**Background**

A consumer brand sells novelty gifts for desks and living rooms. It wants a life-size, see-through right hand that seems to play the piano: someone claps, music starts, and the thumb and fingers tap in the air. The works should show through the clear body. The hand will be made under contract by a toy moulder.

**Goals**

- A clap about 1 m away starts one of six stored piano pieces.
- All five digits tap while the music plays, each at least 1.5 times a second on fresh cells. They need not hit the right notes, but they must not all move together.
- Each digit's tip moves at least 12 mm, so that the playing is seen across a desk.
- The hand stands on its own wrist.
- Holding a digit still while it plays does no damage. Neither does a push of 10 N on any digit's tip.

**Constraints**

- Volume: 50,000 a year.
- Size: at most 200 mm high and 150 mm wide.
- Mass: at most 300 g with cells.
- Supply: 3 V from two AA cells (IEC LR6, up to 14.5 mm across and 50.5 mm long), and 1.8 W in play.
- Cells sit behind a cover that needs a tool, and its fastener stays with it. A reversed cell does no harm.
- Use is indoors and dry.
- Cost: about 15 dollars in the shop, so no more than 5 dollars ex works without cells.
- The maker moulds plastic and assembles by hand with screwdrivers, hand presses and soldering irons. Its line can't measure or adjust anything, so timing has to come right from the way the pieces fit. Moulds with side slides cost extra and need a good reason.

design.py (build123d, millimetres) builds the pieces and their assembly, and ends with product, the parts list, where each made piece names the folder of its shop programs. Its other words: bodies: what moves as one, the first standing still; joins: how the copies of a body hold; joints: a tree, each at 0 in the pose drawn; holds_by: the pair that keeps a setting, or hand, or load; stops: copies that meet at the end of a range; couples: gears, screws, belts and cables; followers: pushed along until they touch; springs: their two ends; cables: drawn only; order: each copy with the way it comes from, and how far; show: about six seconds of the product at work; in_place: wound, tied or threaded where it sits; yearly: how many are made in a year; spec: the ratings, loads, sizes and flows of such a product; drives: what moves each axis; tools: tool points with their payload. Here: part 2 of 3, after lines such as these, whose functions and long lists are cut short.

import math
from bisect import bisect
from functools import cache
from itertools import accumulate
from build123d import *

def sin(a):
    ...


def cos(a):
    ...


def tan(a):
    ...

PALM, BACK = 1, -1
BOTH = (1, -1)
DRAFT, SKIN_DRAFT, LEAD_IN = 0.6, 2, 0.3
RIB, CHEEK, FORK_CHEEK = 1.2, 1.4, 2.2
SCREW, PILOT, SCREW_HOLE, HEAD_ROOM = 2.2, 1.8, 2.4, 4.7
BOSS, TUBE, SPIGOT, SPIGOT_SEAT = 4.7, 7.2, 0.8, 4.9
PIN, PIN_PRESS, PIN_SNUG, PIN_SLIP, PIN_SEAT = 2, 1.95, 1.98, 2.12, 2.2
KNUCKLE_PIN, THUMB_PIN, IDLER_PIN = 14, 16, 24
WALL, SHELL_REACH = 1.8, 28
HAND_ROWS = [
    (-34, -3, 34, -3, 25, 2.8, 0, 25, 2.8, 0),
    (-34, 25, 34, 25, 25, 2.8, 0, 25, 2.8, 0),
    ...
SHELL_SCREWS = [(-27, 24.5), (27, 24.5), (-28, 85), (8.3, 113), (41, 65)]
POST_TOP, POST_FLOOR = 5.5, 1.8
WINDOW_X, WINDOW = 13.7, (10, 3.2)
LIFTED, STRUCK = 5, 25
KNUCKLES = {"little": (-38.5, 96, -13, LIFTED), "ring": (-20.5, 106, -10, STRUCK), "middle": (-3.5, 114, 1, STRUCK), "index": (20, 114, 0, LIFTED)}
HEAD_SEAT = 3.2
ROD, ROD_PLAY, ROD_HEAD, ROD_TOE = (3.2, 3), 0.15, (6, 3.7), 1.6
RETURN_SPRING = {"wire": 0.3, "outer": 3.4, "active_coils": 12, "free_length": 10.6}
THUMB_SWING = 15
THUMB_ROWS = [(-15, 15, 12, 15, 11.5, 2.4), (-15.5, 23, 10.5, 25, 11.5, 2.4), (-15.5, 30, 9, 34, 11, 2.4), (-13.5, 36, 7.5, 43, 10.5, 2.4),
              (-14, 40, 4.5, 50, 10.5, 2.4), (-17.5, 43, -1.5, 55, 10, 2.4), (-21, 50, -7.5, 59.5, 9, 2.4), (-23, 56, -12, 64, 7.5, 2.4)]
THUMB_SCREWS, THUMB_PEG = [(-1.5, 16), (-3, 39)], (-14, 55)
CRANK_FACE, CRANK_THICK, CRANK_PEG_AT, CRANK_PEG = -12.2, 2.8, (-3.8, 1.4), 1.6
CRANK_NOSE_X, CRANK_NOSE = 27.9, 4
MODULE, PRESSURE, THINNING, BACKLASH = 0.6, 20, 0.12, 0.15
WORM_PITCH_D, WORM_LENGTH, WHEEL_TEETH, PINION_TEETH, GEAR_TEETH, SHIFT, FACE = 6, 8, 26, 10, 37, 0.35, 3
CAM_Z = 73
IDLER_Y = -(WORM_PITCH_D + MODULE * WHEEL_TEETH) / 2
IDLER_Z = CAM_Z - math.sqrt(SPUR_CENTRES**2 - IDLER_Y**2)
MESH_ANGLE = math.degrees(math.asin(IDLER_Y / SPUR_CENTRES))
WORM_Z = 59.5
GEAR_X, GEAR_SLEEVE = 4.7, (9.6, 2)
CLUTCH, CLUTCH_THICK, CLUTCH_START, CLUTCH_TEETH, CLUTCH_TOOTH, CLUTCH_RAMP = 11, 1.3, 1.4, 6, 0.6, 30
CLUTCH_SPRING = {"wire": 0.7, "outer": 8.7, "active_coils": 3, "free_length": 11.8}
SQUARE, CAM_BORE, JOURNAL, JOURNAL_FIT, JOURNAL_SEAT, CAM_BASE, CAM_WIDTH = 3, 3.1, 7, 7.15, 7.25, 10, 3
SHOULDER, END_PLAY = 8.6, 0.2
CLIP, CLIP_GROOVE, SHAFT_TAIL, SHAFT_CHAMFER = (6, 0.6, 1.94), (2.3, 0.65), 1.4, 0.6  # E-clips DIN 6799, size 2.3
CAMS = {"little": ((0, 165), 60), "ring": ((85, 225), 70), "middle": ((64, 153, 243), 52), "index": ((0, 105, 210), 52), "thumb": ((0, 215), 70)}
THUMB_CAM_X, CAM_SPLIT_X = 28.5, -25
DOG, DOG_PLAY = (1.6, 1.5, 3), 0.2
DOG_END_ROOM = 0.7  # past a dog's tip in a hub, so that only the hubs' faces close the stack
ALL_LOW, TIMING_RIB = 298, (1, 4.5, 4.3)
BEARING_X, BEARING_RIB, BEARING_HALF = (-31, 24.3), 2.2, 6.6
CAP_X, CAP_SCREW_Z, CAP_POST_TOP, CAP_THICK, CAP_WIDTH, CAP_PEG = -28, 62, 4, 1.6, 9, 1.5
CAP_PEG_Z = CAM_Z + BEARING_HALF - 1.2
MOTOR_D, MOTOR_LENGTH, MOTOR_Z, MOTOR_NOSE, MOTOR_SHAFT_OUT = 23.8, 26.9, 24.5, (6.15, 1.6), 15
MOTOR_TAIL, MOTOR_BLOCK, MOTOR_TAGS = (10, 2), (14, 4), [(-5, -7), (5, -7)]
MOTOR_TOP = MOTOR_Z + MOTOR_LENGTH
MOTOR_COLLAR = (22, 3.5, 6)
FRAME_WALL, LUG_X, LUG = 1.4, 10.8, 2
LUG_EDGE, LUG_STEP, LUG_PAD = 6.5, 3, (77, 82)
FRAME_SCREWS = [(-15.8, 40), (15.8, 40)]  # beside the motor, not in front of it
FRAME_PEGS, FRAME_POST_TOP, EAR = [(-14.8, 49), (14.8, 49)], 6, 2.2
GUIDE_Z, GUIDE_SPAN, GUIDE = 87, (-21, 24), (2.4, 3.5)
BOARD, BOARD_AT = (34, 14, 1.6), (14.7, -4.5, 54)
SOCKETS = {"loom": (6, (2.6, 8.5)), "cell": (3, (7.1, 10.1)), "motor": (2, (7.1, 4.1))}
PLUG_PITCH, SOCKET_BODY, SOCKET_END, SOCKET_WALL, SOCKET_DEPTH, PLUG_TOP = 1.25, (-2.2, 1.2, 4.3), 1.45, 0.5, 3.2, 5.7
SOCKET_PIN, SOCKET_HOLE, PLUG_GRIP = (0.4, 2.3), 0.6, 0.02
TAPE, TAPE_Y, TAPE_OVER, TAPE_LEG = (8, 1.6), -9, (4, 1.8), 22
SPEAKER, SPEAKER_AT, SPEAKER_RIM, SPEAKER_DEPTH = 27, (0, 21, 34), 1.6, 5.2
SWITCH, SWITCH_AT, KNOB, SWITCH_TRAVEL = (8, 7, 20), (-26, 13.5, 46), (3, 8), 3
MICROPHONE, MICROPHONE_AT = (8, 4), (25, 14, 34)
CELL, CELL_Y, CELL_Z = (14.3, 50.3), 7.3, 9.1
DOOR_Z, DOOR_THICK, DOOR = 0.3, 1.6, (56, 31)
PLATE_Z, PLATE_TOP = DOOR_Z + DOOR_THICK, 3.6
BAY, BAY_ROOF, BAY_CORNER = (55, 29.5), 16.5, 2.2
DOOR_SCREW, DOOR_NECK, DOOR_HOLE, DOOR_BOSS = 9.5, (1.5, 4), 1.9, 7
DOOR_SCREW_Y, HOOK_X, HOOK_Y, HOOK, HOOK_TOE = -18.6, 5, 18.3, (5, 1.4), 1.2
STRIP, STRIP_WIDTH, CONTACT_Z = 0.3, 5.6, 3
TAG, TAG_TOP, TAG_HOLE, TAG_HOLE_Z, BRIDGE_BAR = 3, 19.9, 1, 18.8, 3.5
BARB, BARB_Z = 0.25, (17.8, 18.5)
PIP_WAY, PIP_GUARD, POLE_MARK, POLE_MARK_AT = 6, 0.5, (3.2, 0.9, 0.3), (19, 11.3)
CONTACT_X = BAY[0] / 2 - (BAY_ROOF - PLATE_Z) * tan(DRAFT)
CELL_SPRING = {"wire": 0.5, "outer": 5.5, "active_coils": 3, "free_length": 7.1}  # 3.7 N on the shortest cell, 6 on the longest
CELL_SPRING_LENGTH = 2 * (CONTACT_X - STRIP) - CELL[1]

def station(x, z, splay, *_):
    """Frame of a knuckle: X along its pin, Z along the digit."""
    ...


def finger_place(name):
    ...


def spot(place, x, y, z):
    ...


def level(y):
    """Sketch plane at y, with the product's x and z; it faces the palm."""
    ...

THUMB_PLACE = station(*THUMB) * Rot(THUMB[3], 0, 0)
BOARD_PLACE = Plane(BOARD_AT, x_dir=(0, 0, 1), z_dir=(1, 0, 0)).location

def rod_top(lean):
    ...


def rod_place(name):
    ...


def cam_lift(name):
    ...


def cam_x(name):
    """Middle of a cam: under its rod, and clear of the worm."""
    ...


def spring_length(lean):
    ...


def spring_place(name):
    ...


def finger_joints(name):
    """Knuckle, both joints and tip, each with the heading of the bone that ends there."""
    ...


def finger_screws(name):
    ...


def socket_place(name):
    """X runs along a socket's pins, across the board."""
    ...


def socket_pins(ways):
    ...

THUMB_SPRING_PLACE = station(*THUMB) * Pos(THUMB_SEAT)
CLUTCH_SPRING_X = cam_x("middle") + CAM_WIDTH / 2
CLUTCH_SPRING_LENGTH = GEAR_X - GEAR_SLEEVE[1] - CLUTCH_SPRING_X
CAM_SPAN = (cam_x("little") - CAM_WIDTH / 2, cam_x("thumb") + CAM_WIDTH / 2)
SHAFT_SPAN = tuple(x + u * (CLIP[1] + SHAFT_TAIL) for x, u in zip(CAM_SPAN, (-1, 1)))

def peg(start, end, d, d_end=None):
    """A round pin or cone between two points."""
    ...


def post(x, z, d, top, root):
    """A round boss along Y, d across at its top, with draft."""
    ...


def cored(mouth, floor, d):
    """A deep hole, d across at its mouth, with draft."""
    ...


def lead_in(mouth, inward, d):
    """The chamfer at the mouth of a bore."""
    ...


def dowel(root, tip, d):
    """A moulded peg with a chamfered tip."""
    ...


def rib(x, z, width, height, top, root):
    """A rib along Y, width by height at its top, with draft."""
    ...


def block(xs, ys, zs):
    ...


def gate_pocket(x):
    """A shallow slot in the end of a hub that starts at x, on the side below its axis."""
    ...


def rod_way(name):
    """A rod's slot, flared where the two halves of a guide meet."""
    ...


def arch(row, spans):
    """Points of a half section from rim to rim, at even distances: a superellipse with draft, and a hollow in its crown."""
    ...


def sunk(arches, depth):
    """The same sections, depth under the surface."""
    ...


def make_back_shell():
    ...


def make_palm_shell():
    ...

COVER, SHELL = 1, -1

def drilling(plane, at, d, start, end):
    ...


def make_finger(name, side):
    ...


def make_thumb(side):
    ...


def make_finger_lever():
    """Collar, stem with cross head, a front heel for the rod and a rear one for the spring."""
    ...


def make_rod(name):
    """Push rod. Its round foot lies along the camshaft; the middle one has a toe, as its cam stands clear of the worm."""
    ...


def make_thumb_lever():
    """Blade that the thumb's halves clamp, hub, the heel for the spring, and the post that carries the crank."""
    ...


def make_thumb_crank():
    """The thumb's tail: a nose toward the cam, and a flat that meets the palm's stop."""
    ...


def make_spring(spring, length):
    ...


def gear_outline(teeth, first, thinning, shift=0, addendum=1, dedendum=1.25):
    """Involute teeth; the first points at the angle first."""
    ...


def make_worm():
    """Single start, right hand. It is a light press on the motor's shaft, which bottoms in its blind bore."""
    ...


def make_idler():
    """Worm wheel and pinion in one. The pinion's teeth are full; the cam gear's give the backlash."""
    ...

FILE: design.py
def clutch_teeth(inner, outer):
    """V ridges that point from the gear's face into it."""
    half = (CLUTCH_TOOTH + 0.2) / tan(CLUTCH_RAMP)
    with BuildPart() as tooth:
        with BuildSketch(Plane.XY.offset(inner)):
            Polygon((0.2, half), (-CLUTCH_TOOTH, 0), (0.2, -half), align=None)
        extrude(amount=outer - inner)
    return [Pos(GEAR_X + FACE, 0, 0) * Rot(360 * k / CLUTCH_TEETH, 0, 0) * tooth.part for k in range(CLUTCH_TEETH)]


def make_cam_gear():
    """Turns and slides on the clutch hub, which it drives through the grooves in its face. The spring bears on its sleeve."""
    start = GEAR_X - GEAR_SLEEVE[1]
    with BuildPart() as gear:
        extrude(Plane.YZ.offset(GEAR_X) * gear_outline(GEAR_TEETH, 270 + MESH_ANGLE + 180 / GEAR_TEETH, BACKLASH, -SHIFT, addendum=1.15), amount=FACE, dir=(1, 0, 0))
        add(peg((GEAR_X, 0, 0), (start, 0, 0), GEAR_SLEEVE[0], GEAR_SLEEVE[0] - 0.1))
        add(peg((start, 0, 0), (GEAR_X + FACE, 0, 0), JOURNAL_FIT), mode=Mode.SUBTRACT)
        add(clutch_teeth(JOURNAL / 2 - 0.2, CLUTCH / 2 + 0.2), mode=Mode.SUBTRACT)
    return gear.part


def square_way(across):
    return block(SHAFT_SPAN, (-across / 2, across / 2), (-across / 2, across / 2))


def square_bore(x):
    """Keys on the shaft over a cam's width about x, and opens out both ways."""
    with BuildPart() as bore:
        add(square_way(CAM_BORE))
        for u in BOTH:
            with BuildSketch(Plane.YZ.offset(x + u * CAM_WIDTH / 2)):
                Rectangle(CAM_BORE + 0.02, CAM_BORE + 0.02)
            extrude(amount=u * 20, taper=-DRAFT)
    return bore.part


def dog(face, way, gap=0):
    """Stands on a hub's end, across a gap if there is one. Its flanks taper, and lead it into its notch."""
    with BuildPart() as key:
        with BuildSketch(Plane.YZ.offset(face)):
            Rectangle(DOG[0], DOG[2], align=(Align.CENTER, Align.MIN))
        extrude(amount=way * (DOG[1] + gap), taper=5)
    return key.part


def dog_notch(face, inward, top=DOG[2] + DOG_PLAY, room=DOG_PLAY):
    """A pocket in a disc or shoulder; with a higher top, a slot through a hub."""
    with BuildPart() as notch:
        with BuildSketch(Plane.YZ.offset(face)):
            with Locations((0, SQUARE / 3)):
                Rectangle(DOG[0] + 2 * DOG_PLAY, top - SQUARE / 3, align=(Align.CENTER, Align.MIN))
        extrude(amount=inward * (DOG[1] + room), taper=1)
    return notch.part


def make_clutch_hub():
    """Keyed on the shaft: the gear's seat, a flange with six ramps, and the journal for the frame's lug."""
    face, end, lug = GEAR_X + FACE, cam_x("index") - CAM_WIDTH / 2, LUG_X + LUG / 2 + END_PLAY
    with BuildPart() as hub:
        with BuildSketch():
            r = JOURNAL / 2
            Polygon((CLUTCH_START, 0), (end, 0), (end, r - 0.1), (lug, r), (face + CLUTCH_THICK, r), (face + CLUTCH_THICK, CLUTCH / 2), (face, CLUTCH / 2), (face, r),
                    (CLUTCH_START + 2 * LEAD_IN, r - 0.02), (CLUTCH_START, r - LEAD_IN), align=None)
        revolve(axis=Axis.X)
        add(clutch_teeth(JOURNAL / 2 - 0.2, CLUTCH / 2 - 0.2))
        add([dog(CLUTCH_START, -1, 2 * END_PLAY), dog(end, 1)])
        add(square_bore(face + CAM_WIDTH / 2), mode=Mode.SUBTRACT)
    return hub.part


def cam_outline(name):
    """Harmonic lobes, drawn for the middle of the follower and set in by its radius."""
    (lobes, rise), lift, nose = CAMS[name], cam_lift(name), (CRANK_NOSE if name == "thumb" else ROD[1]) / 2

    def pitch(a):
        r = CAM_BASE / 2 + nose + sum(lift * cos(90 * off / rise) ** 2 for lobe in lobes if abs(off := (a - lobe + 180) % 360 - 180) < rise)
        return Vector(-r * sin(a), r * cos(a))

    points = [pitch(a) + Vector(0, 0, nose).cross((pitch(a + 0.1) - pitch(a - 0.1)).normalized()) for a in range(0, 360, 5)]
    return Face(Wire([Edge.make_spline(points, periodic=True)]))


def cam_hubs(name):
    """Spacers and journals of a cam: from, to, diameter. Two shoulders embrace one lug of the frame, and locate the shaft."""
    x, outside, inside = cam_x(name), -LUG_X - LUG / 2 - END_PLAY, -LUG_X + LUG / 2 + END_PLAY
    return {"little": [(x, CAM_SPLIT_X, JOURNAL)], "ring": [(x, CAM_SPLIT_X, JOURNAL), (x, outside, SHOULDER)],
            "middle": [(inside, outside, JOURNAL), (x, inside, SHOULDER), (x, CLUTCH_START - 2 * END_PLAY, JOURNAL)],
            "index": [(x, THUMB_CAM_X - CAM_WIDTH / 2, JOURNAL)], "thumb": []}[name]


def square_lead_in(x, inward, across):
    with BuildPart() as chamfer:
        with BuildSketch(Plane.YZ.offset(x)):
            Rectangle(across + 2 * LEAD_IN, across + 2 * LEAD_IN)
        extrude(amount=inward * (LEAD_IN + 0.1), taper=45)
    return chamfer.part


def cam_lead_ins(name):
    """The chamfer in a cam's bare face, where the shaft enters by that face."""
    return [square_lead_in(cam_x(name) - CAM_WIDTH / 2, 1, CAM_BORE)] if name in ("little", "index", "thumb") else []


def cam_dogs(name):
    ends = {"little": [(CAM_SPLIT_X, 1)], "middle": [(cam_hubs("middle")[0][1], -1)], "index": [(THUMB_CAM_X - CAM_WIDTH / 2, 1)]}
    return [dog(*end) for end in ends.get(name, [])]


def cam_notches(name):
    """One in each hub's end or bare face that meets a dog."""
    if name in ("index", "thumb"):
        return [dog_notch(cam_x(name) - CAM_WIDTH / 2, 1)]
    ends = {"ring": [(CAM_SPLIT_X, 1, JOURNAL), (cam_hubs("ring")[1][1], -1)], "middle": [(CLUTCH_START - 2 * END_PLAY, -1, JOURNAL)]}
    return [dog_notch(*end, room=DOG_END_ROOM) for end in ends.get(name, [])]


def timing_rib():
    """Runs from the ring cam's disc along its hub."""
    width, length, height = TIMING_RIB
    with BuildPart() as mark:
        with BuildSketch(Plane.YZ.offset(cam_x("ring") - CAM_WIDTH / 2)):
            Rectangle(width, height, rotation=ALL_LOW + 90, align=(Align.CENTER, Align.MIN))
        extrude(amount=-length, taper=DRAFT)
    return mark.part


def make_cam(name):
    """The square shaft keys the disc, and the dogs clock it; the bore opens out through the hubs."""
    with BuildPart() as cam:
        extrude(Plane.YZ.offset(cam_x(name) - CAM_WIDTH / 2) * cam_outline(name), amount=CAM_WIDTH, dir=(1, 0, 0))
        for start, end, d in cam_hubs(name):
            add(peg((start, 0, 0), (end, 0, 0), d + 0.04, d + 0.04 - 2 * abs(end - start) * tan(DRAFT)))
        add([timing_rib()] if name == "ring" else cam_dogs(name))
        add([square_bore(cam_x(name)), *cam_lead_ins(name), *cam_notches(name)], mode=Mode.SUBTRACT)
        if name == "middle":
            add(gate_pocket(cam_hubs(name)[0][1]), mode=Mode.SUBTRACT)  # faces the ring cam's gate
    return cam.part


def make_camshaft():
    """Square bar with a groove at each end. Two E-clips keep the cams on, and take the clutch spring's thrust."""
    start, end = SHAFT_SPAN
    with BuildPart() as shaft:
        with BuildSketch(Plane.YZ.offset(start)):
            Rectangle(SQUARE, SQUARE)
        extrude(amount=end - start)
        with BuildSketch():
            for x, u in zip(SHAFT_SPAN, (1, -1)):
                corner = [(x, SQUARE / 2 + 0.1), (x + u * SHAFT_CHAMFER, SQUARE / 2 + 0.1 + SHAFT_CHAMFER), (x, SQUARE)]
                Polygon(*corner[::u], align=None)
                with Locations((x + u * (SHAFT_TAIL + CLIP_GROOVE[1] / 2), CLIP_GROOVE[0] / 2)):
                    Rectangle(CLIP_GROOVE[1], SQUARE, align=(Align.CENTER, Align.MIN))
        revolve(axis=Axis.X, mode=Mode.SUBTRACT)
    return shaft.part


def make_bearing_cap():
    """Closes the camshaft's outer bearing."""
    x, under, low, high = CAP_X, -JOURNAL_SEAT / 2, CAP_SCREW_Z - 4.5, CAP_PEG_Z + 2
    with BuildPart() as cap:
        with BuildSketch(level(under)):
            with Locations((x - 0.3, (low + high) / 2)):
                RectangleRounded(CAP_WIDTH, high - low, 1.5)
            with Locations((BEARING_X[0], CAP_PEG_Z)):
                Circle(CAP_PEG / 2 + 0.1, mode=Mode.SUBTRACT)
        extrude(amount=CAP_THICK)
        add(post(x, CAP_SCREW_Z, TUBE, CAP_POST_TOP + SPIGOT, under))
        add([post(x, CAP_SCREW_Z, HEAD_ROOM, CAP_POST_TOP - POST_FLOOR, under - CAP_THICK), drilling(Plane.XZ, (x, CAP_SCREW_Z), SCREW_HOLE, 0, -CAP_POST_TOP),
             drilling(Plane.XZ, (x, CAP_SCREW_Z), SPIGOT_SEAT, -CAP_POST_TOP, -CAP_POST_TOP - 1)], mode=Mode.SUBTRACT)
    return cap.part


# Motor frame

FRAME_Z = (MOTOR_Z - 0.25 - FRAME_WALL, MOTOR_TOP + MOTOR_COLLAR[1] + 0.25 + FRAME_WALL)
FRAME_R = MOTOR_D / 2 + 0.1 + FRAME_WALL


def frame_seats(side):
    """Room for motor, camshaft and rods in one half of the frame."""
    low, high = FRAME_Z[0] + FRAME_WALL, FRAME_Z[1] - FRAME_WALL
    room = peg((0, 0, low - 1), (0, 0, high + 1), MOTOR_D + 0.2) & rib(0, (low + high) / 2, 30, high - low - 0.25, -side * 13, side * 1)
    tail = peg((0, 0, low - 3), (0, 0, low + 1), MOTOR_TAIL[0] + 0.2) if side == BACK else rib(0, low, MOTOR_BLOCK[0] + 0.2, 5, MOTOR_TAGS[0][1] - MOTOR_BLOCK[1] / 2 - 0.2, 1)
    journals = peg((-LUG_X - 2, 0, CAM_Z), (LUG_X + 2, 0, CAM_Z), JOURNAL_FIT)
    return [room, tail, peg((0, 0, high - 1), (0, 0, high + 3), MOTOR_COLLAR[2] + 0.2), journals, *(rod_way(name) for name in ("ring", "middle", "index"))]


def frame_half(side, lug_outline):
    """Cradle for the motor, two lugs for the shafts, and the bar that guides three rods."""
    low, high = FRAME_Z
    with BuildPart() as half:
        add(peg((0, 0, low), (0, 0, high), 2 * FRAME_R) & rib(0, (low + high) / 2, 40, high - low - 1.5, -side * 15, 0))
        add([rib(0, z, 2 * LUG_X + LUG - 0.6, FRAME_WALL, -side * (FRAME_R + 0.3), 0) for z in (low + FRAME_WALL / 2, high - FRAME_WALL / 2)])
        with BuildSketch(Plane.YZ) as lug:
            Polygon((0, low + 0.7), (-side * 12.5, low + 0.9), *lug_outline, (-side * (GUIDE[1] - 0.3), GUIDE_Z), (0, GUIDE_Z + 0.2), align=None)
            fillet([v for v in lug.vertices() if high < v.Y < CAM_Z - 1], 4)
        plate = extrude(lug.sketch, amount=15, both=True, mode=Mode.PRIVATE)
        add([plate & rib(u * LUG_X, 55, LUG - 0.3, 70, -side * 15, 0) for u in BOTH])
        add([rib(u * (FRAME_R + 1), (low + high) / 2 + 4, 4.4, high - low - 10, -side * 1.6, 0) for u in BOTH])
        add(rib(sum(GUIDE_SPAN) / 2, GUIDE_Z, GUIDE_SPAN[1] - GUIDE_SPAN[0], GUIDE[0], -side * GUIDE[1], 0))
    return half.part


def make_gear_frame():
    """The rear half. A step on each lug stands on a rest in the back shell."""
    step = LUG_EDGE + LUG_STEP
    with BuildPart() as frame:
        add(frame_half(BACK, [(12.5, FRAME_Z[1] + 2), (LUG_EDGE, CAM_Z - 7), (LUG_EDGE - 0.05, CAM_Z), (step - LEAD_IN, CAM_Z + 0.03), (step, CAM_Z + LEAD_IN), (step, CAM_Z + 6)]))
        add([post(x, z, TUBE - 0.4, FRAME_POST_TOP + SPIGOT, 0) for x, z in FRAME_SCREWS] + [dowel((x, 1, z), (x, -1.5, z), CRANK_PEG) for x, z in FRAME_PEGS])
        add([post(*at, SCREW_HOLE, 0, FRAME_POST_TOP) for at in FRAME_SCREWS], mode=Mode.SUBTRACT)
        add([drilling(Plane.XZ, at, SPIGOT_SEAT, -FRAME_POST_TOP, -FRAME_POST_TOP - 1) for at in FRAME_SCREWS], mode=Mode.SUBTRACT)
        add(frame_seats(BACK), mode=Mode.SUBTRACT)
    return frame.part


def idler_pin_way():
    face = -LUG_X - LUG / 2
    return peg((face, IDLER_Y, IDLER_Z), (LUG_X + 2, IDLER_Y, IDLER_Z), PIN_SNUG) + lead_in((face - 0.05, IDLER_Y, IDLER_Z), (1, 0, 0), PIN_SNUG + 0.1)


def make_bracket():
    """The front half, with the idler's cross pin pressed into its lugs, and the slots for the board."""
    x, y, z = BOARD_AT
    with BuildPart() as bracket:
        add(frame_half(PALM, [(-12.5, FRAME_Z[1]), (IDLER_Y - 3.7, IDLER_Z - 3), (IDLER_Y - 3.7, IDLER_Z + 4), *((-LUG_EDGE, level_z) for level_z in LUG_PAD)]))
        add(rib(0, FRAME_Z[1] - 0.5, FACE + 1.4, 3, IDLER_Y + 4.8, -15), mode=Mode.SUBTRACT)  # room for the worm wheel
        add([post(*at, TUBE - 0.4, -EAR, 0) for at in FRAME_SCREWS])
        add([*(rib(x - 0.5, level_z, 7.6, 1.6, y - 3, 0) for level_z in (z - 0.8, z + 3.2)), rib(x + BOARD[2] / 2, GUIDE_Z, 5, 1.6, y - 3, 0)])
        add(block((x - 0.1, x + BOARD[2] + 0.1), (y, y - 5), (z, z + BOARD[0])), mode=Mode.SUBTRACT)
        add([drilling(Plane.XZ, at, SCREW_HOLE, 0, EAR) for at in FRAME_SCREWS] + [drilling(Plane.XZ, at, CRANK_PEG + 0.15, 0, 2) for at in FRAME_PEGS], mode=Mode.SUBTRACT)
        add([*frame_seats(PALM), idler_pin_way()], mode=Mode.SUBTRACT)
    return bracket.part


def make_motor_collar():
    """Sits on the motor's nose and centres it in the frame."""
    r, high, spigot, nose = MOTOR_COLLAR[0] / 2, MOTOR_COLLAR[1], MOTOR_COLLAR[2] / 2, MOTOR_NOSE[0] / 2 + 0.1
    with BuildPart() as collar:
        with BuildSketch(Plane.XZ):
            Polygon((nose, 0), (nose + 1.3, 0), (nose + 1.4, high - 1.4), (r - 1.5, high - 1.4), (r - 1.4, 0), (r, 0), (r - 0.1, high - 0.4), (r - 0.5, high), (spigot, high),
                    (spigot - 0.05, high + 1.5), (1.4, high + 1.5), (1.45, high - 1.4), (nose, high - 1.4), align=None)
        revolve()
    return collar.part


# Wrist cap, door and contacts

def wrist_outline(depth):
    """The wrist's section, depth under the skin."""
    points = sunk([arch((*row[:7], 0), 18) for row in HAND_ROWS[:2]], depth)[0]
    front = [(p.X, -p.Z) for p in points]
    return Face(Wire([Edge.make_spline(front + [(x, -y) for x, y in front[-2:0:-1]], periodic=True)]))


def bay_room():
    with BuildPart() as room:
        with BuildSketch(Plane.XY.offset(PLATE_Z)):
            RectangleRounded(*BAY, BAY_CORNER)
        extrude(amount=BAY_ROOF - PLATE_Z, taper=DRAFT)
    return room.part


def make_wrist_cap():
    with BuildPart() as cap:
        extrude(Pos(0, 0, PLATE_Z) * wrist_outline(WALL + 0.2), amount=PLATE_TOP - PLATE_Z, dir=(0, 0, 1))
        with BuildSketch(Plane.XY.offset(PLATE_TOP)):
            with GridLocations(2 * WINDOW_X, 46, 2, 2):
                Rectangle(WINDOW[0] - 0.3, 7)
            add(wrist_outline(0.3), mode=Mode.INTERSECT)
        extrude(amount=WINDOW[1] - 0.25)
        with BuildSketch(Plane.XY.offset(PLATE_TOP)):
            RectangleRounded(BAY[0] + 2 * RIB, BAY[1] + 2 * RIB, BAY_CORNER + RIB)
        extrude(amount=BAY_ROOF + RIB - PLATE_TOP, taper=DRAFT)
        with BuildSketch(Plane.XY.offset(PLATE_TOP)):
            with Locations((0, DOOR_SCREW_Y + 1.5)):
                SlotOverall(BOSS + 3, BOSS, rotation=90)
            with Locations((-7, -18.5), (7, -18.5)):
                Rectangle(RIB, 7)
        extrude(amount=DOOR_BOSS, taper=DRAFT)
        add(bay_room(), mode=Mode.SUBTRACT)
        # Ridge between the cells
        with BuildSketch(Plane.XY.offset(BAY_ROOF)):
            Rectangle(BAY[0] - 12, 1.4)
        extrude(amount=-3.5, taper=3)
        # Shoulders beside each plus contact keep a reversed cell off it, and the roof bears the poles' marks
        with BuildSketch(Plane.XY.offset(BAY_ROOF)):
            with Locations(*((-u * CONTACT_X, u * CELL_Y) for u in BOTH)):
                with GridLocations(0, PIP_WAY + RIB, 1, 2):
                    Rectangle(2 * (STRIP + PIP_GUARD + 0.1), RIB)
        extrude(amount=CELL_Z - 2 - BAY_ROOF, taper=DRAFT)
        with BuildSketch(Plane.XY.offset(BAY_ROOF)):
            with GridLocations(*(2 * v for v in POLE_MARK_AT), 2, 2):
                Rectangle(*POLE_MARK[:2])
            with Locations(*((-u * POLE_MARK_AT[0], u * POLE_MARK_AT[1]) for u in BOTH)):
                Rectangle(*POLE_MARK[:2], rotation=90)
        extrude(amount=-POLE_MARK[2])
        # Slots for contacts and hooks
        with BuildSketch(Plane.XY.offset(BAY_ROOF)):
            with GridLocations(2 * CONTACT_X - STRIP - 0.1, 2 * CELL_Y, 2, 2):
                Rectangle(STRIP + 0.1, TAG - 0.05)
        extrude(amount=RIB, mode=Mode.SUBTRACT)
        with BuildSketch(Plane.XY.offset(PLATE_Z)):
            with Locations(*((u * HOOK_X, HOOK_Y - HOOK_TOE / 2) for u in BOTH)):
                Rectangle(HOOK[0] + 0.4, HOOK[1] + HOOK_TOE + 0.3)
        extrude(amount=PLATE_TOP - PLATE_Z, mode=Mode.SUBTRACT)
        add(cored((0, DOOR_SCREW_Y, PLATE_Z), (0, DOOR_SCREW_Y, PLATE_TOP + DOOR_BOSS), PILOT), mode=Mode.SUBTRACT)
    return cap.part


def make_battery_door():
    """Two hooks at the back, and at the front a necked screw, whose thread can't drop back through the hole."""
    rear = HOOK_Y + HOOK[1] / 2
    with BuildPart() as door:
        with BuildSketch(Plane.XY.offset(DOOR_Z)):
            RectangleRounded(*DOOR, 4)
            with Locations((0, DOOR_SCREW_Y + 3)):
                SlotOverall(12, 6, rotation=90)
            with Locations((0, rear - 4)):
                RectangleRounded(2 * HOOK_X + HOOK[0] + 4, 8, 1.5)
        extrude(amount=DOOR_THICK)
        for u in BOTH:
            with BuildSketch(Plane.YZ.offset(u * HOOK_X)):
                Polygon((rear - HOOK[1], PLATE_Z), (rear, PLATE_Z), (rear, PLATE_TOP + 0.1), (rear + HOOK_TOE, PLATE_TOP + 0.2), (rear + HOOK_TOE, PLATE_TOP + 1.2), (rear - HOOK[1] + 0.1, PLATE_TOP + 1.2), align=None)
            extrude(amount=HOOK[0] / 2, both=True)
        with Locations(Plane((0, DOOR_SCREW_Y, DOOR_Z), z_dir=(0, 0, -1))):
            CounterSinkHole(DOOR_HOLE / 2, 2, DOOR_THICK, 90)
    return door.part


def contact_outline(legs, top):
    """A flat plate for each cell, joined at the foot. The barbs of each tag are driven through a slot, and stand over the bay's roof."""
    half, bar = STRIP_WIDTH / 2, CONTACT_Z + BRIDGE_BAR
    edge = [(half, bar), (half, BAY_ROOF), (TAG / 2, BAY_ROOF), (TAG / 2, BARB_Z[0]), (TAG / 2 + BARB, BARB_Z[0]), (TAG / 2, BARB_Z[1]), (TAG / 2, top)]
    above = [(y + u * across, z) for y in legs[::-1] for u in BOTH for across, z in edge[::u]]
    return [(legs[0] - half, CONTACT_Z), (legs[-1] + half, CONTACT_Z), *above[1:-1]]


def make_contact():
    with BuildPart() as contact:
        with BuildSketch(Plane.YZ):
            Polygon(*contact_outline([0], TAG_TOP), align=None)
            with Locations((0, TAG_HOLE_Z)):
                Circle(TAG_HOLE / 2, mode=Mode.SUBTRACT)
        extrude(amount=STRIP)
    return contact.part


def make_bridge_contact():
    """Puts the two cells in series."""
    with BuildPart() as bridge:
        with BuildSketch(Plane.YZ):
            Polygon(*contact_outline([-CELL_Y, CELL_Y], TAG_HOLE_Z), align=None)
        extrude(amount=STRIP)
    return bridge.part


def make_board():
    with BuildPart() as board:
        with BuildSketch():
            Rectangle(*BOARD[:2], align=Align.MIN)
            with Locations(*((x, y + pin) for ways, (x, y) in SOCKETS.values() for pin in socket_pins(ways))):
                Circle(SOCKET_HOLE / 2, mode=Mode.SUBTRACT)
        extrude(amount=BOARD[2])
    return board.part


# Bought parts

def turned(*profile):
    with BuildPart() as part:
        with BuildSketch(Plane.XZ):
            Polygon(*profile, align=None)
        revolve()
    return part.part


def cross_recess(top, across, deep):
    return [peg((0, 0, top), (0, 0, top - deep), across, 0.7) & (Rot(0, 0, a) * block((-2, 2), (-0.25, 0.25), (top - deep, top))) for a in (0, 90)]


def make_screw(length):
    with BuildPart() as screw:
        add(turned((0, -length), (0.2, -length), (SCREW / 2, 1.76 - length), (SCREW / 2, 0), (2.1, 0), (2.1, 1.06), (1.4, 1.83), (0, 1.83)))
        add(cross_recess(1.83, 2.2, 1.1), mode=Mode.SUBTRACT)
    return screw.part


def make_door_screw():
    with BuildPart() as screw:
        neck, start = DOOR_NECK[0] / 2, -DOOR_NECK[1]
        add(turned((0, -DOOR_SCREW), (0.2, -DOOR_SCREW), (SCREW / 2, 1.6 - DOOR_SCREW), (SCREW / 2, start), (neck, start), (neck, -1.25), (1.9, -0.1), (1.9, 0), (0, 0)))
        add(cross_recess(0, 1.9, 1), mode=Mode.SUBTRACT)
    return screw.part


def make_pin(length):
    return turned((0, 0), (PIN / 2 - 0.2, 0), (PIN / 2, 0.2), (PIN / 2, length - 0.2), (PIN / 2 - 0.2, length), (0, length))


def make_clip():
    outside, thick, gap = CLIP
    with BuildPart() as clip:
        with BuildSketch():
            Circle(outside / 2)
            Circle(CLIP_GROOVE[0] / 2, mode=Mode.SUBTRACT)
            Rectangle(outside, gap, align=(Align.MIN, Align.CENTER), mode=Mode.SUBTRACT)
        extrude(amount=thick)
    return clip.part


def plug_nose(ways, grip=0):
    """What enters a socket, with its two keys. Its friction lock is drawn as a little extra width."""
    (front, rear, high), half = SOCKET_BODY, socket_pins(ways)[0] + SOCKET_END - SOCKET_WALL + grip
    span = (high - SOCKET_DEPTH, high)
    return [block((-half, half), (front + SOCKET_WALL, rear - SOCKET_WALL), span), *(block((u * half, u * (half - 0.4)), (front, 0), span) for u in BOTH)]


def make_socket(ways):
    (front, rear, high), half = SOCKET_BODY, socket_pins(ways)[0] + SOCKET_END
    with BuildPart() as socket:
        add([block((-half, half), (front, rear), (0, high)), *(peg((x, 0, 0), (x, 0, -SOCKET_PIN[1]), SOCKET_PIN[0]) for x in socket_pins(ways))])
        add(plug_nose(ways), mode=Mode.SUBTRACT)
    return socket.part


def make_plug(ways):
    (front, rear, high), half = SOCKET_BODY, socket_pins(ways)[0] + SOCKET_END
    with BuildPart() as plug:
        add([block((-half, half), (front, rear), (high, PLUG_TOP)), *plug_nose(ways, PLUG_GRIP)])
    return plug.part


def make_cell():
    r = CELL[0] / 2
    return turned((0, 0), (r - 0.4, 0), (r, 0.5), (r, 48.6), (r - 0.4, 49.1), (2.55, 49.1), (2.55, CELL[1]), (0, CELL[1]))


def make_motor():
    r, nose, tail = MOTOR_D / 2, MOTOR_NOSE[0] / 2, MOTOR_TAIL[0] / 2
    with BuildPart() as motor:
        add(turned((0, -MOTOR_TAIL[1]), (tail, -MOTOR_TAIL[1]), (tail, 0), (r, 0), (r, MOTOR_LENGTH - 0.8), (r - 0.8, MOTOR_LENGTH), (nose, MOTOR_LENGTH),
                   (nose, MOTOR_LENGTH + MOTOR_NOSE[1]), (1.03, MOTOR_LENGTH + MOTOR_NOSE[1]), (1.03, 1), (0, 1)))
        with BuildSketch():
            with Locations((0, MOTOR_TAGS[0][1])):
                Rectangle(*MOTOR_BLOCK)
        extrude(amount=-MOTOR_TAIL[1])
        with BuildSketch():
            with Locations(*MOTOR_TAGS):
                Rectangle(2, 0.4)
        extrude(amount=-MOTOR_TAIL[1] - 2.2)
    return motor.part


def make_motor_shaft():
    return make_pin(MOTOR_LENGTH + MOTOR_SHAFT_OUT - 1.05)


def make_speaker():
    r = SPEAKER / 2
    with BuildPart() as speaker:
        add(turned((0, -SPEAKER_DEPTH), (6.5, -SPEAKER_DEPTH), (6.5, -3), (r - 1.5, -SPEAKER_RIM), (r, -SPEAKER_RIM), (r, 0), (r - 1.3, 0), (r - 1.3, -0.5), (5, -1.8), (0, -0.8)))
        add([block((u * 2, u * 4), (8.5, 10.5), (-3.6, -1.9)) for u in BOTH])
    return speaker.part


def make_microphone():
    """A 6 mm capsule in its rubber sleeve."""
    r, long = MICROPHONE[0] / 2, MICROPHONE[1]
    with BuildPart() as microphone:
        add(turned((0, 0.6 - long), (2.6, 0.6 - long), (2.6, -long), (r, -long), (r, 0), (2, 0), (2, -0.7), (0, -0.7)))
        add([peg((u, 0, 1 - long), (u, 0, -long - 1.5), 0.5) for u in BOTH])
    return microphone.part


def make_switch():
    w, deep, long = SWITCH
    slide = (KNOB[0] + SWITCH_TRAVEL) / 2
    with BuildPart() as switch:
        add(block((-w / 2, w / 2), (-deep, 0), (-long / 2, long / 2)))
        add([block((-0.6, 0.6), (-deep - 2.5, -deep), (z - 0.2, z + 0.2)) for z in (-5, 0, 5)])
        add([block((-KNOB[0] / 2 - 0.05, KNOB[0] / 2 + 0.05), (-1, 0), (-slide, slide)), block((-2.55, 2.55), (-3.05, -0.95), (-slide - 2.05, slide + 2.05))], mode=Mode.SUBTRACT)
    return switch.part


def make_switch_knob():
    k = KNOB[0] / 2
    with BuildPart() as knob:
        add([block((-k, k), (-1, KNOB[1]), (-k, k)), block((-2.5, 2.5), (-3, -1), (-k - 2, k + 2))])
    return knob.part


def make_tape():
    """Foam tape, folded over the board's upper end and pressed down on the capacitor and the chip."""
    x, top = BOARD_AT[0], BOARD_AT[2] + BOARD[0]
    can, chip = (x + BOARD[2] + high for high in TAPE_OVER)
    with BuildPart() as tape:
        with BuildSketch(level(TAPE_Y)) as fold:
            Polygon((x - TAPE[1], top - TAPE_LEG), (x, top - TAPE_LEG), (x, top), (can, top), (can, top - 6), (chip, top - 13), (chip, top - TAPE_LEG + 4),
                    (chip + TAPE[1], top - TAPE_LEG + 4), (chip + TAPE[1], top - 13.3), (can + TAPE[1], top - 6.3), (can + TAPE[1], top + TAPE[1]), (x - TAPE[1], top + TAPE[1]), align=None)
            fillet([v for v in fold.vertices() if v.Y > top - 4 and abs(v.X - x) > 0.1], 2)
        extrude(amount=TAPE[0])
    return tape.part


FROM_PALM = Rot(90, 0, 0)
TO_BACK = Rot(-90, 0, 0)
ALONG_X = Rot(0, 90, 0)
CAMSHAFT_PLACE = Pos(0, 0, CAM_Z)
CLUTCH_SPRING_PLACE = Pos(CLUTCH_SPRING_X, 0, CAM_Z) * ALONG_X
CELL_SPRING_PLACES = [Pos(u * (CONTACT_X - STRIP), u * CELL_Y, CELL_Z) * Rot(0, -u * 90, 0) for u in BOTH]

if __name__ == "__main__":
    screw, long_screw, lever, contact, cell, knuckle_pin = make_screw(9.5), make_screw(16), make_finger_lever(), make_contact(), make_cell(), make_pin(KNUCKLE_PIN)

    clip, cell_spring = make_clip(), make_spring(CELL_SPRING, CELL_SPRING_LENGTH)
    long_spring, short_spring = (make_spring(RETURN_SPRING, spring_length(lean)) for lean in (STRUCK, LIFTED))
    assembly = Compound(children=[
        Location() * make_back_shell(),  # Back shell-1
        Location() * make_palm_shell(),  # Palm shell-1
        finger_place("little") * make_finger("little", SHELL),  # Little shell-1
        finger_place("little") * make_finger("little", COVER),  # Little cover-1
        finger_place("ring") * make_finger("ring", SHELL),  # Ring shell-1
        finger_place("ring") * make_finger("ring", COVER),  # Ring cover-1
        finger_place("middle") * make_finger("middle", SHELL),  # Middle shell-1
        finger_place("middle") * make_finger("middle", COVER),  # Middle cover-1
        finger_place("index") * make_finger("index", SHELL),  # Index shell-1
        finger_place("index") * make_finger("index", COVER),  # Index cover-1
        THUMB_PLACE * make_thumb(SHELL),  # Thumb shell-1
        THUMB_PLACE * make_thumb(COVER),  # Thumb cover-1
        *[finger_place(name) * lever for name in KNUCKLES],  # Finger lever
        *[finger_place(name) * Pos(-KNUCKLE_PIN / 2, 0, 0) * ALONG_X * knuckle_pin for name in KNUCKLES],  # Knuckle pin
        *[finger_place(name) * Pos(HEAD_SEAT, *at) * ALONG_X * screw for name in KNUCKLES for at in finger_screws(name)],  # Finger screw
        THUMB_PLACE * make_thumb_lever(),  # Thumb lever-1
        THUMB_PLACE * make_thumb_crank(),  # Thumb crank-1
        THUMB_PLACE * Pos(-THUMB_PIN / 2, 0, 0) * ALONG_X * make_pin(THUMB_PIN),  # Thumb pin-1
        *[THUMB_PLACE * Pos(u, -HEAD_SEAT, t) * FROM_PALM * screw for u, t in THUMB_SCREWS],  # Thumb screw
        THUMB_PLACE * Pos(0, CRANK_FACE - CRANK_THICK, 0) * FROM_PALM * screw,  # Thumb screw-3
        rod_place("little") * make_rod("little"),  # Little rod-1
        rod_place("ring") * make_rod("ring"),  # Ring rod-1
        rod_place("middle") * make_rod("middle"),  # Middle rod-1
        rod_place("index") * make_rod("index"),  # Index rod-1
        *[spring_place(name) * long_spring for name in ("ring", "middle")],  # Return spring
        THUMB_SPRING_PLACE * long_spring,  # Return spring-3
        *[spring_place(name) * short_spring for name in ("little", "index")],  # Pressed return spring
        CAMSHAFT_PLACE * make_camshaft(),  # Camshaft-1
        *[Pos(x, 0, CAM_Z) * ALONG_X * clip for x in (CAM_SPAN[0] - CLIP[1], CAM_SPAN[1])],  # Shaft clip
        CAMSHAFT_PLACE * make_cam("little"),  # Little cam-1
        CAMSHAFT_PLACE * make_cam("ring"),  # Ring cam-1
        CAMSHAFT_PLACE * make_cam("middle"),  # Middle cam-1
        CAMSHAFT_PLACE * make_cam("index"),  # Index cam-1
        CAMSHAFT_PLACE * make_cam("thumb"),  # Thumb cam-1
        CAMSHAFT_PLACE * make_cam_gear(),  # Cam gear-1
        CAMSHAFT_PLACE * make_clutch_hub(),  # Clutch hub-1
        CLUTCH_SPRING_PLACE * make_spring(CLUTCH_SPRING, CLUTCH_SPRING_LENGTH),  # Clutch spring-1
        Location() * make_bearing_cap(),  # Bearing cap-1
        Pos(0, IDLER_Y, IDLER_Z) * make_idler(),  # Idler gear-1
        Pos(-IDLER_PIN / 2, IDLER_Y, IDLER_Z) * ALONG_X * make_pin(IDLER_PIN),  # Idler pin-1
        Pos(0, 0, WORM_Z) * make_worm(),  # Worm-1
        Pos(0, 0, MOTOR_Z) * make_motor(),  # Motor-1
        Pos(0, 0, MOTOR_Z + 1.05) * make_motor_shaft(),  # Motor shaft-1
        Pos(0, 0, MOTOR_TOP) * make_motor_collar(),  # Motor collar-1
        Location() * make_gear_frame(),  # Gear frame-1
        Location() * make_bracket(),  # Bracket-1
        *[Pos(x, -EAR, z) * FROM_PALM * long_screw for x, z in FRAME_SCREWS],  # Frame screw
        *[Pos(x, POST_TOP - POST_FLOOR, z) * FROM_PALM * screw for x, z in SHELL_SCREWS],  # Shell screw
        Pos(CAP_X, CAP_POST_TOP - POST_FLOOR, CAP_SCREW_Z) * FROM_PALM * screw,  # Cap screw-1
        BOARD_PLACE * make_board(),  # Board-1
        socket_place("loom") * make_socket(SOCKETS["loom"][0]),  # Loom socket-1
        socket_place("loom") * make_plug(SOCKETS["loom"][0]),  # Loom plug-1
        socket_place("cell") * make_socket(SOCKETS["cell"][0]),  # Cell socket-1
        socket_place("cell") * make_plug(SOCKETS["cell"][0]),  # Cell plug-1
        socket_place("motor") * make_socket(SOCKETS["motor"][0]),  # Motor socket-1
        socket_place("motor") * make_plug(SOCKETS["motor"][0]),  # Motor plug-1
        Location() * make_tape(),  # Foam tape-1
        Pos(SPEAKER_AT) * TO_BACK * make_speaker(),  # Speaker-1
        Pos(MICROPHONE_AT) * TO_BACK * make_microphone(),  # Microphone-1
        Pos(SWITCH_AT) * make_switch(),  # Switch-1
        Pos(SWITCH_AT) * Pos(0, 0, SWITCH_TRAVEL / 2) * make_switch_knob(),  # Switch knob-1
        Location() * make_wrist_cap(),  # Wrist cap-1
        Location() * make_battery_door(),  # Battery door-1
        Pos(0, DOOR_SCREW_Y, DOOR_Z) * Rot(180, 0, 0) * make_door_screw(),  # Door screw-1
        *[Pos(-CONTACT_X, u * CELL_Y, 0) * contact for u in BOTH],  # Contact
        Pos(CONTACT_X, 0, 0) * Rot(0, 0, 180) * make_bridge_contact(),  # Bridge contact-1
        *[place * cell_spring for place in CELL_SPRING_PLACES],  # Cell spring
        *[place * Pos(0, 0, CELL_SPRING_LENGTH) * cell for place in CELL_SPRING_PLACES],  # Cell
    ])


def made(name, material, finish, **more):
    return {name: {"folder": name.lower().replace(" ", "_"), "material": material, "finish": finish, **more}}


def tapping(length):
    return {"bought": f"TAPPING {SCREW}x{length}"}


def grooved_pin(length):
    return {"bought": f"centre-grooved pin ISO 8742 {PIN}x{length}", "material": "steel", "finish": "steel", "grams": round(0.025 * length, 1)}


def way(place, x, y, z):
    return list(spot(place, x, y, z) - place.position)


def lead(colour, plug, number, bend, *points, end):
    """A 28 AWG wire from a way of a plug, bent down and led through points, to a terminal that it meets heading along end."""
    start = spot(socket_place(plug), socket_pins(SOCKETS[plug][0])[number - 1], 0, PLUG_TOP)
    path = [start, start + Vector(bend, 0, -bend), *map(Vector, points)]
    heads = [Vector(1, 0, 0), Vector(0, 0, -1), *((c - b).normalized() + (b - a).normalized() for a, b, c in zip(path[1:], path[2:], path[3:])), Vector(end)]
    return {"d": 0.9, "finish": colour + " plastic", "through": [["frame", list(p), list(h.normalized())] for p, h in zip(path, heads)]}


def put(*copies, way=(0, -1, 0), travel=70):
    return {"put": list(copies), "from": list(way), "travel": travel}


def sprung_in(group, knuckle, length):
    """A digit comes in high, with its spring at free length, is pressed down along the spring, and slides back into its fork."""
    return {"put": ["@" + group], "path": [[0, -2.7, 0], way(station(*knuckle), 0, 0, RETURN_SPRING["free_length"] - length + 0.3), [0, -90, 0]]}


def finger_steps(k, name):
    """A finger is built lying on its shell; its spring is pushed onto the lever's peg."""
    place, title = finger_place(name), name.title()
    side = way(place, 1, 0, 0)
    return {"group": name, "steps": [
        {"put": [f"Finger lever-{k}"]}, put(f"Knuckle pin-{k}", way=side, travel=15), put(f"{title} shell-1", way=way(place, -1, 0, 0), travel=20), put(f"{title} cover-1", way=side, travel=20),
        put(f"Finger screw-{2 * k - 1}", f"Finger screw-{2 * k}", way=side, travel=25), put(FINGER_SPRINGS[name], way=way(station(*KNUCKLES[name]), 0, 0, -1), travel=12)]}


CREAM, MILKY, GREEN, RED, BLACK, GREY = "#dcc48a plastic", "#b9b9b4 plastic", "#14483c", "#a8242e", "#16161c", "#a9a9a9"
ACETAL = "acetal (POM)"
FINGER_SPRINGS = {"little": "Pressed return spring-1", "ring": "Return spring-1", "middle": "Return spring-2", "index": "Pressed return spring-2"}
NUMBERED = list(enumerate(KNUCKLES, 1))
MOTOR_NAME = "DC motor size 260, 3 V 0.4 A, 6000 rpm, finely knurled shaft"
SWITCH_NAME = "slide switch SPDT 2 A 30 V, 3 mm travel"
THUMB_TIP = spot(THUMB_PLACE, (THUMB_ROWS[-1][0] + THUMB_ROWS[-1][2]) / 2, 0, THUMB_ROWS[-1][3])
THUMB_FRONT, THUMB_SIDE = way(THUMB_PLACE, 0, -1, 0), way(THUMB_PLACE, 1, 0, 0)
LEFT, RIGHT, UP, DOWN = (-1, 0, 0), (1, 0, 0), (0, 0, 1), (0, 0, -1)
SWITCH_PINS = [(SWITCH_AT[0], SWITCH_AT[1] - SWITCH[1] - 2.5, SWITCH_AT[2] + z) for z in (0, 5)]
MICROPHONE_PINS = [(MICROPHONE_AT[0] + u, MICROPHONE_AT[1] - MICROPHONE[1] - 1.5, MICROPHONE_AT[2]) for u in (-1, 1)]
SPEAKER_TAGS = [(u * 3, SPEAKER_AT[1] - 3.6, SPEAKER_AT[2] - 9.5) for u in BOTH]
MOTOR_ENDS = [(x, y - 0.2, MOTOR_Z - MOTOR_TAIL[1] - 1.5) for x, y in MOTOR_TAGS]
CELL_TAGS = [(STRIP - CONTACT_X, u * CELL_Y, TAG_HOLE_Z) for u in BOTH]

product = {
    "name": "Clear piano-playing hand",
    "yearly": 50000,
    "pieces": {
        **made("Back shell", "ABS", "clear"), **made("Palm shell", "ABS", "clear"),
        **{k: v for name in (*KNUCKLES, "thumb") for half in ("shell", "cover") for k, v in made(f"{name.title()} {half}", "ABS", "clear").items()},
        **{k: v for name in KNUCKLES for k, v in made(f"{name.title()} rod", ACETAL, CREAM).items()},
        **{k: v for name in CAMS for k, v in made(f"{name.title()} cam", "PC", "clear").items()},
        **made("Finger lever", ACETAL, CREAM), **made("Thumb lever", ACETAL, CREAM), **made("Thumb crank", ACETAL, CREAM), **made("Motor collar", ACETAL, "#e8dca0 plastic"),
        **made("Worm", ACETAL, MILKY), **made("Idler gear", "PA6", MILKY), **made("Cam gear", ACETAL, MILKY), **made("Clutch hub", "PA6", MILKY),
        **made("Camshaft", "stainless steel 304", "stainless steel"),
        **made("Return spring", "stainless steel 304", "stainless steel"), **made("Pressed return spring", "stainless steel 304", "stainless steel"),
        **made("Clutch spring", "stainless steel 304", "stainless steel"),
        **made("Gear frame", "ABS", "clear"), **made("Bracket", "ABS", "clear"), **made("Bearing cap", "ABS", "clear"),
        **made("Wrist cap", "ABS", "clear"), **made("Battery door", "ABS", "clear"),
        **made("Contact", "steel DC01", "nickel"), **made("Bridge contact", "steel DC01", "nickel"), **made("Cell spring", "spring steel", "nickel"),
        **made("Board", "FR4", "#5a2c12 plastic"),
        "Knuckle pin": grooved_pin(KNUCKLE_PIN), "Thumb pin": grooved_pin(THUMB_PIN),  # three ridges, 2.15 over all, bite into the lever; drawn smooth
        "Idler pin": {"bought": f"axle {PIN}x{IDLER_PIN}, knurled at one end", "material": "steel", "finish": "steel", "grams": 0.6},  # the knurl goes in last; drawn smooth
        "Shaft clip": {"bought": f"DIN6799 {CLIP_GROOVE[0]}"},
        **{f"{name.title()} {part}": {"bought": f"keyed {part} {ways}-way, {PLUG_PITCH} mm, 2 A, Hirose DF13-{ways}{series}", "material": "PA6", "finish": "#d8d4c4 plastic", "grams": 0.1}
           for name, (ways, _) in SOCKETS.items() for part, series in (("socket", "P-1.25DSA"), ("plug", "S-1.25C"))},
        "Finger screw": tapping(9.5), "Thumb screw": tapping(9.5), "Shell screw": tapping(9.5), "Cap screw": tapping(9.5), "Frame screw": tapping(16),
        "Door screw": {"bought": "captive countersunk tapping screw ST2.2x9.5, necked", "material": "steel", "finish": "zinc steel", "grams": 0.2,
                       "threads": [{"male": True, "d": SCREW, "pitch": -0.8, "from": [0, 0, -DOOR_NECK[1]], "to": [0, 0, -DOOR_SCREW]}]},
        "Motor": {"bought": MOTOR_NAME, "material": "steel", "finish": "#4c5048 paint", "grams": 27},
        "Motor shaft": {"bought": MOTOR_NAME, "material": "steel", "finish": "steel", "grams": 1},  # a straight knurl, 2.05 over all, keys the worm; drawn smooth
        "Speaker": {"bought": "film speaker 27 mm, 8 ohm 0.5 W", "material": "steel", "finish": "#3a3a3c paint", "grams": 5},
        "Microphone": {"bought": "electret microphone 6 mm in rubber sleeve, 3 V 0.5 mA", "material": "rubber", "finish": "black rubber", "grams": 0.4},
        "Switch": {"bought": SWITCH_NAME, "material": "PA6", "finish": "#15161e plastic", "grams": 1.5},
        "Switch knob": {"bought": SWITCH_NAME, "material": "PA6", "finish": "black plastic", "grams": 0.2},
        "Foam tape": {"bought": "self-adhesive foam tape 8 x 1.6", "material": "foam", "finish": "#a8661c plastic", "grams": 0.1},
        "Cell": {"bought": "CELL AA", "finish": "#4a4a54 paint", "grams": 23},
    },
    "bodies": {
        "frame": ["Back shell-1", "Palm shell-1"],
        "rotor": ["Motor shaft-1", "Worm-1"],
        "idler": ["Idler gear-1"],
        # Gear and hub turn with the shaft until a digit is held; the clutch's slip is no joint here
        "camshaft": ["Camshaft-1", *(f"{name.title()} cam-1" for name in CAMS), "Cam gear-1", "Clutch hub-1", "Clutch spring-1", "Shaft clip-1", "Shaft clip-2"],
        **{f"{name} rod": [f"{name.title()} rod-1"] for name in KNUCKLES},
        **{name: [f"{name.title()} shell-1", f"{name.title()} cover-1", f"Finger lever-{k}", f"Knuckle pin-{k}", f"Finger screw-{2 * k - 1}", f"Finger screw-{2 * k}"] for k, name in NUMBERED},
        "thumb": ["Thumb shell-1", "Thumb cover-1", "Thumb lever-1", "Thumb crank-1", "Thumb pin-1", "Thumb screw-1", "Thumb screw-2", "Thumb screw-3"],
        "switch knob": ["Switch knob-1"],
    },
    # The contacts' barbs keep their press fits home. The glue is hot melt; it holds the switch until the palm's channel stands behind it
    "joins": [
        *([f"Knuckle pin-{k}", f"Finger lever-{k}", "press"] for k, _ in NUMBERED), ["Thumb pin-1", "Thumb lever-1", "press"],
        *([f"Finger lever-{k}", f"{name.title()} {half}-1", "press"] for k, name in NUMBERED for half in ("shell", "cover")),
        ["Idler pin-1", "Bracket-1", "press"], ["Worm-1", "Motor shaft-1", "press"],
        *([f"{name.title()} socket-1", "Board-1", "solder"] for name in SOCKETS), *([f"{name.title()} plug-1", f"{name.title()} socket-1", "press"] for name in SOCKETS),
        ["Cell spring-1", "Bridge contact-1", "solder"], ["Cell spring-2", "Contact-2", "solder"],
        *([copy, "Wrist cap-1", "press"] for copy in ("Contact-1", "Contact-2", "Bridge contact-1")),
        *([copy, "Back shell-1", "glue"] for copy in ("Speaker-1", "Switch-1", "Microphone-1")), ["Board-1", "Bracket-1", "glue"], ["Foam tape-1", "Board-1", "glue"],
    ],
    "joints": [
        {"name": "camshaft", "type": "hinge", "on": "frame", "moves": "camshaft", "at": [0, 0, CAM_Z], "axis": RIGHT},
        {"name": "idler", "type": "hinge", "on": "frame", "moves": "idler", "at": [0, IDLER_Y, IDLER_Z], "axis": RIGHT},
        {"name": "motor", "type": "hinge", "on": "frame", "moves": "rotor", "at": [0, 0, MOTOR_TOP], "axis": UP},
        *({"name": f"{name} rod", "type": "slide", "on": "frame", "moves": f"{name} rod", "at": list(rod_place(name).position), "axis": way(rod_place(name), 0, 0, 1),
           "range": [rod_top(end) - rod_top(lean) for end in (STRUCK, LIFTED)]} for name, (*_, lean) in KNUCKLES.items()),
        *({"name": name, "type": "hinge", "on": "frame", "moves": name, "at": list(finger_place(name).position), "axis": way(finger_place(name), 1, 0, 0),
           "range": [LIFTED - lean, STRUCK - lean]} for name, (*_, lean) in KNUCKLES.items()),
        {"name": "thumb", "type": "hinge", "on": "frame", "moves": "thumb", "at": list(THUMB_PLACE.position), "axis": THUMB_SIDE, "range": [-THUMB_SWING, 0]},
        {"name": "switch", "type": "slide", "on": "frame", "moves": "switch knob", "at": SWITCH_AT, "axis": UP, "range": [-SWITCH_TRAVEL, 0], "holds_by": ["Switch-1", "Switch knob-1"]},
    ],
    "stops": [{"joint": "switch", "at": at, "between": ["Switch knob-1", "Switch-1"]} for at in (-SWITCH_TRAVEL, 0)],
    # 1 mN m at 6000 rpm gives 33 mN m at 62 rpm on the camshaft, and 165 at stall. The cams ask 12 greased and 25 dry, where the clutch
    # slips at 34 and 72, and the worm holds without a brake. Gears, clutch, cams and pins are greased at assembly
    "drives": [{"joint": "motor", "by": ["Motor-1", "Motor shaft-1"], "rated": 0.001, "peak": 0.005, "speed": 36000, "brake": False}],
    "couples": [
        {"follows": "idler", "drive": "motor", "ratio": -1 / WHEEL_TEETH, "between": ["Idler gear-1", "Worm-1"]},
        {"follows": "camshaft", "drive": "idler", "ratio": -PINION_TEETH / GEAR_TEETH, "between": ["Cam gear-1", "Idler gear-1"]},
    ],
    "followers": [
        *({"joint": f"{name} rod", "between": [f"{name.title()} rod-1", f"{name.title()} cam-1"], "toward": -1} for name in KNUCKLES),
        *({"joint": name, "between": [f"Finger lever-{k}", f"{name.title()} rod-1"], "toward": 1} for k, name in NUMBERED),
        {"joint": "thumb", "between": ["Thumb crank-1", "Thumb cam-1"], "toward": 1},
    ],
    "springs": [
        *({"copy": FINGER_SPRINGS[name], "from": ["frame", list(spring_place(name).position)], "to": [name, list(spot(spring_place(name), 0, 0, spring_length(lean)))]} for name, (*_, lean) in KNUCKLES.items()),
        {"copy": "Clutch spring-1", "from": ["camshaft", [CLUTCH_SPRING_X, 0, CAM_Z]], "to": ["camshaft", [CLUTCH_SPRING_X + CLUTCH_SPRING_LENGTH, 0, CAM_Z]]},
        {"copy": "Return spring-3", "from": ["frame", list(THUMB_SPRING_PLACE.position)], "to": ["thumb", list(spot(THUMB_SPRING_PLACE, 0, 0, spring_length(STRUCK)))]},
        *({"copy": f"Cell spring-{k}", "from": ["frame", list(place.position)], "to": ["frame", list(spot(place, 0, 0, CELL_SPRING_LENGTH))]} for k, place in enumerate(CELL_SPRING_PLACES, 1)),
    ],
    # The digits play in the air, and carry nothing
    "tools": [{"on": f"{name.title()} shell-1", "at": list(spot(finger_place(name), 0, *tuple(finger_joints(name)[3][0])[:2])), "payload_kg": 0} for name in KNUCKLES]
    + [{"on": "Thumb shell-1", "at": list(THUMB_TIP), "payload_kg": 0}],
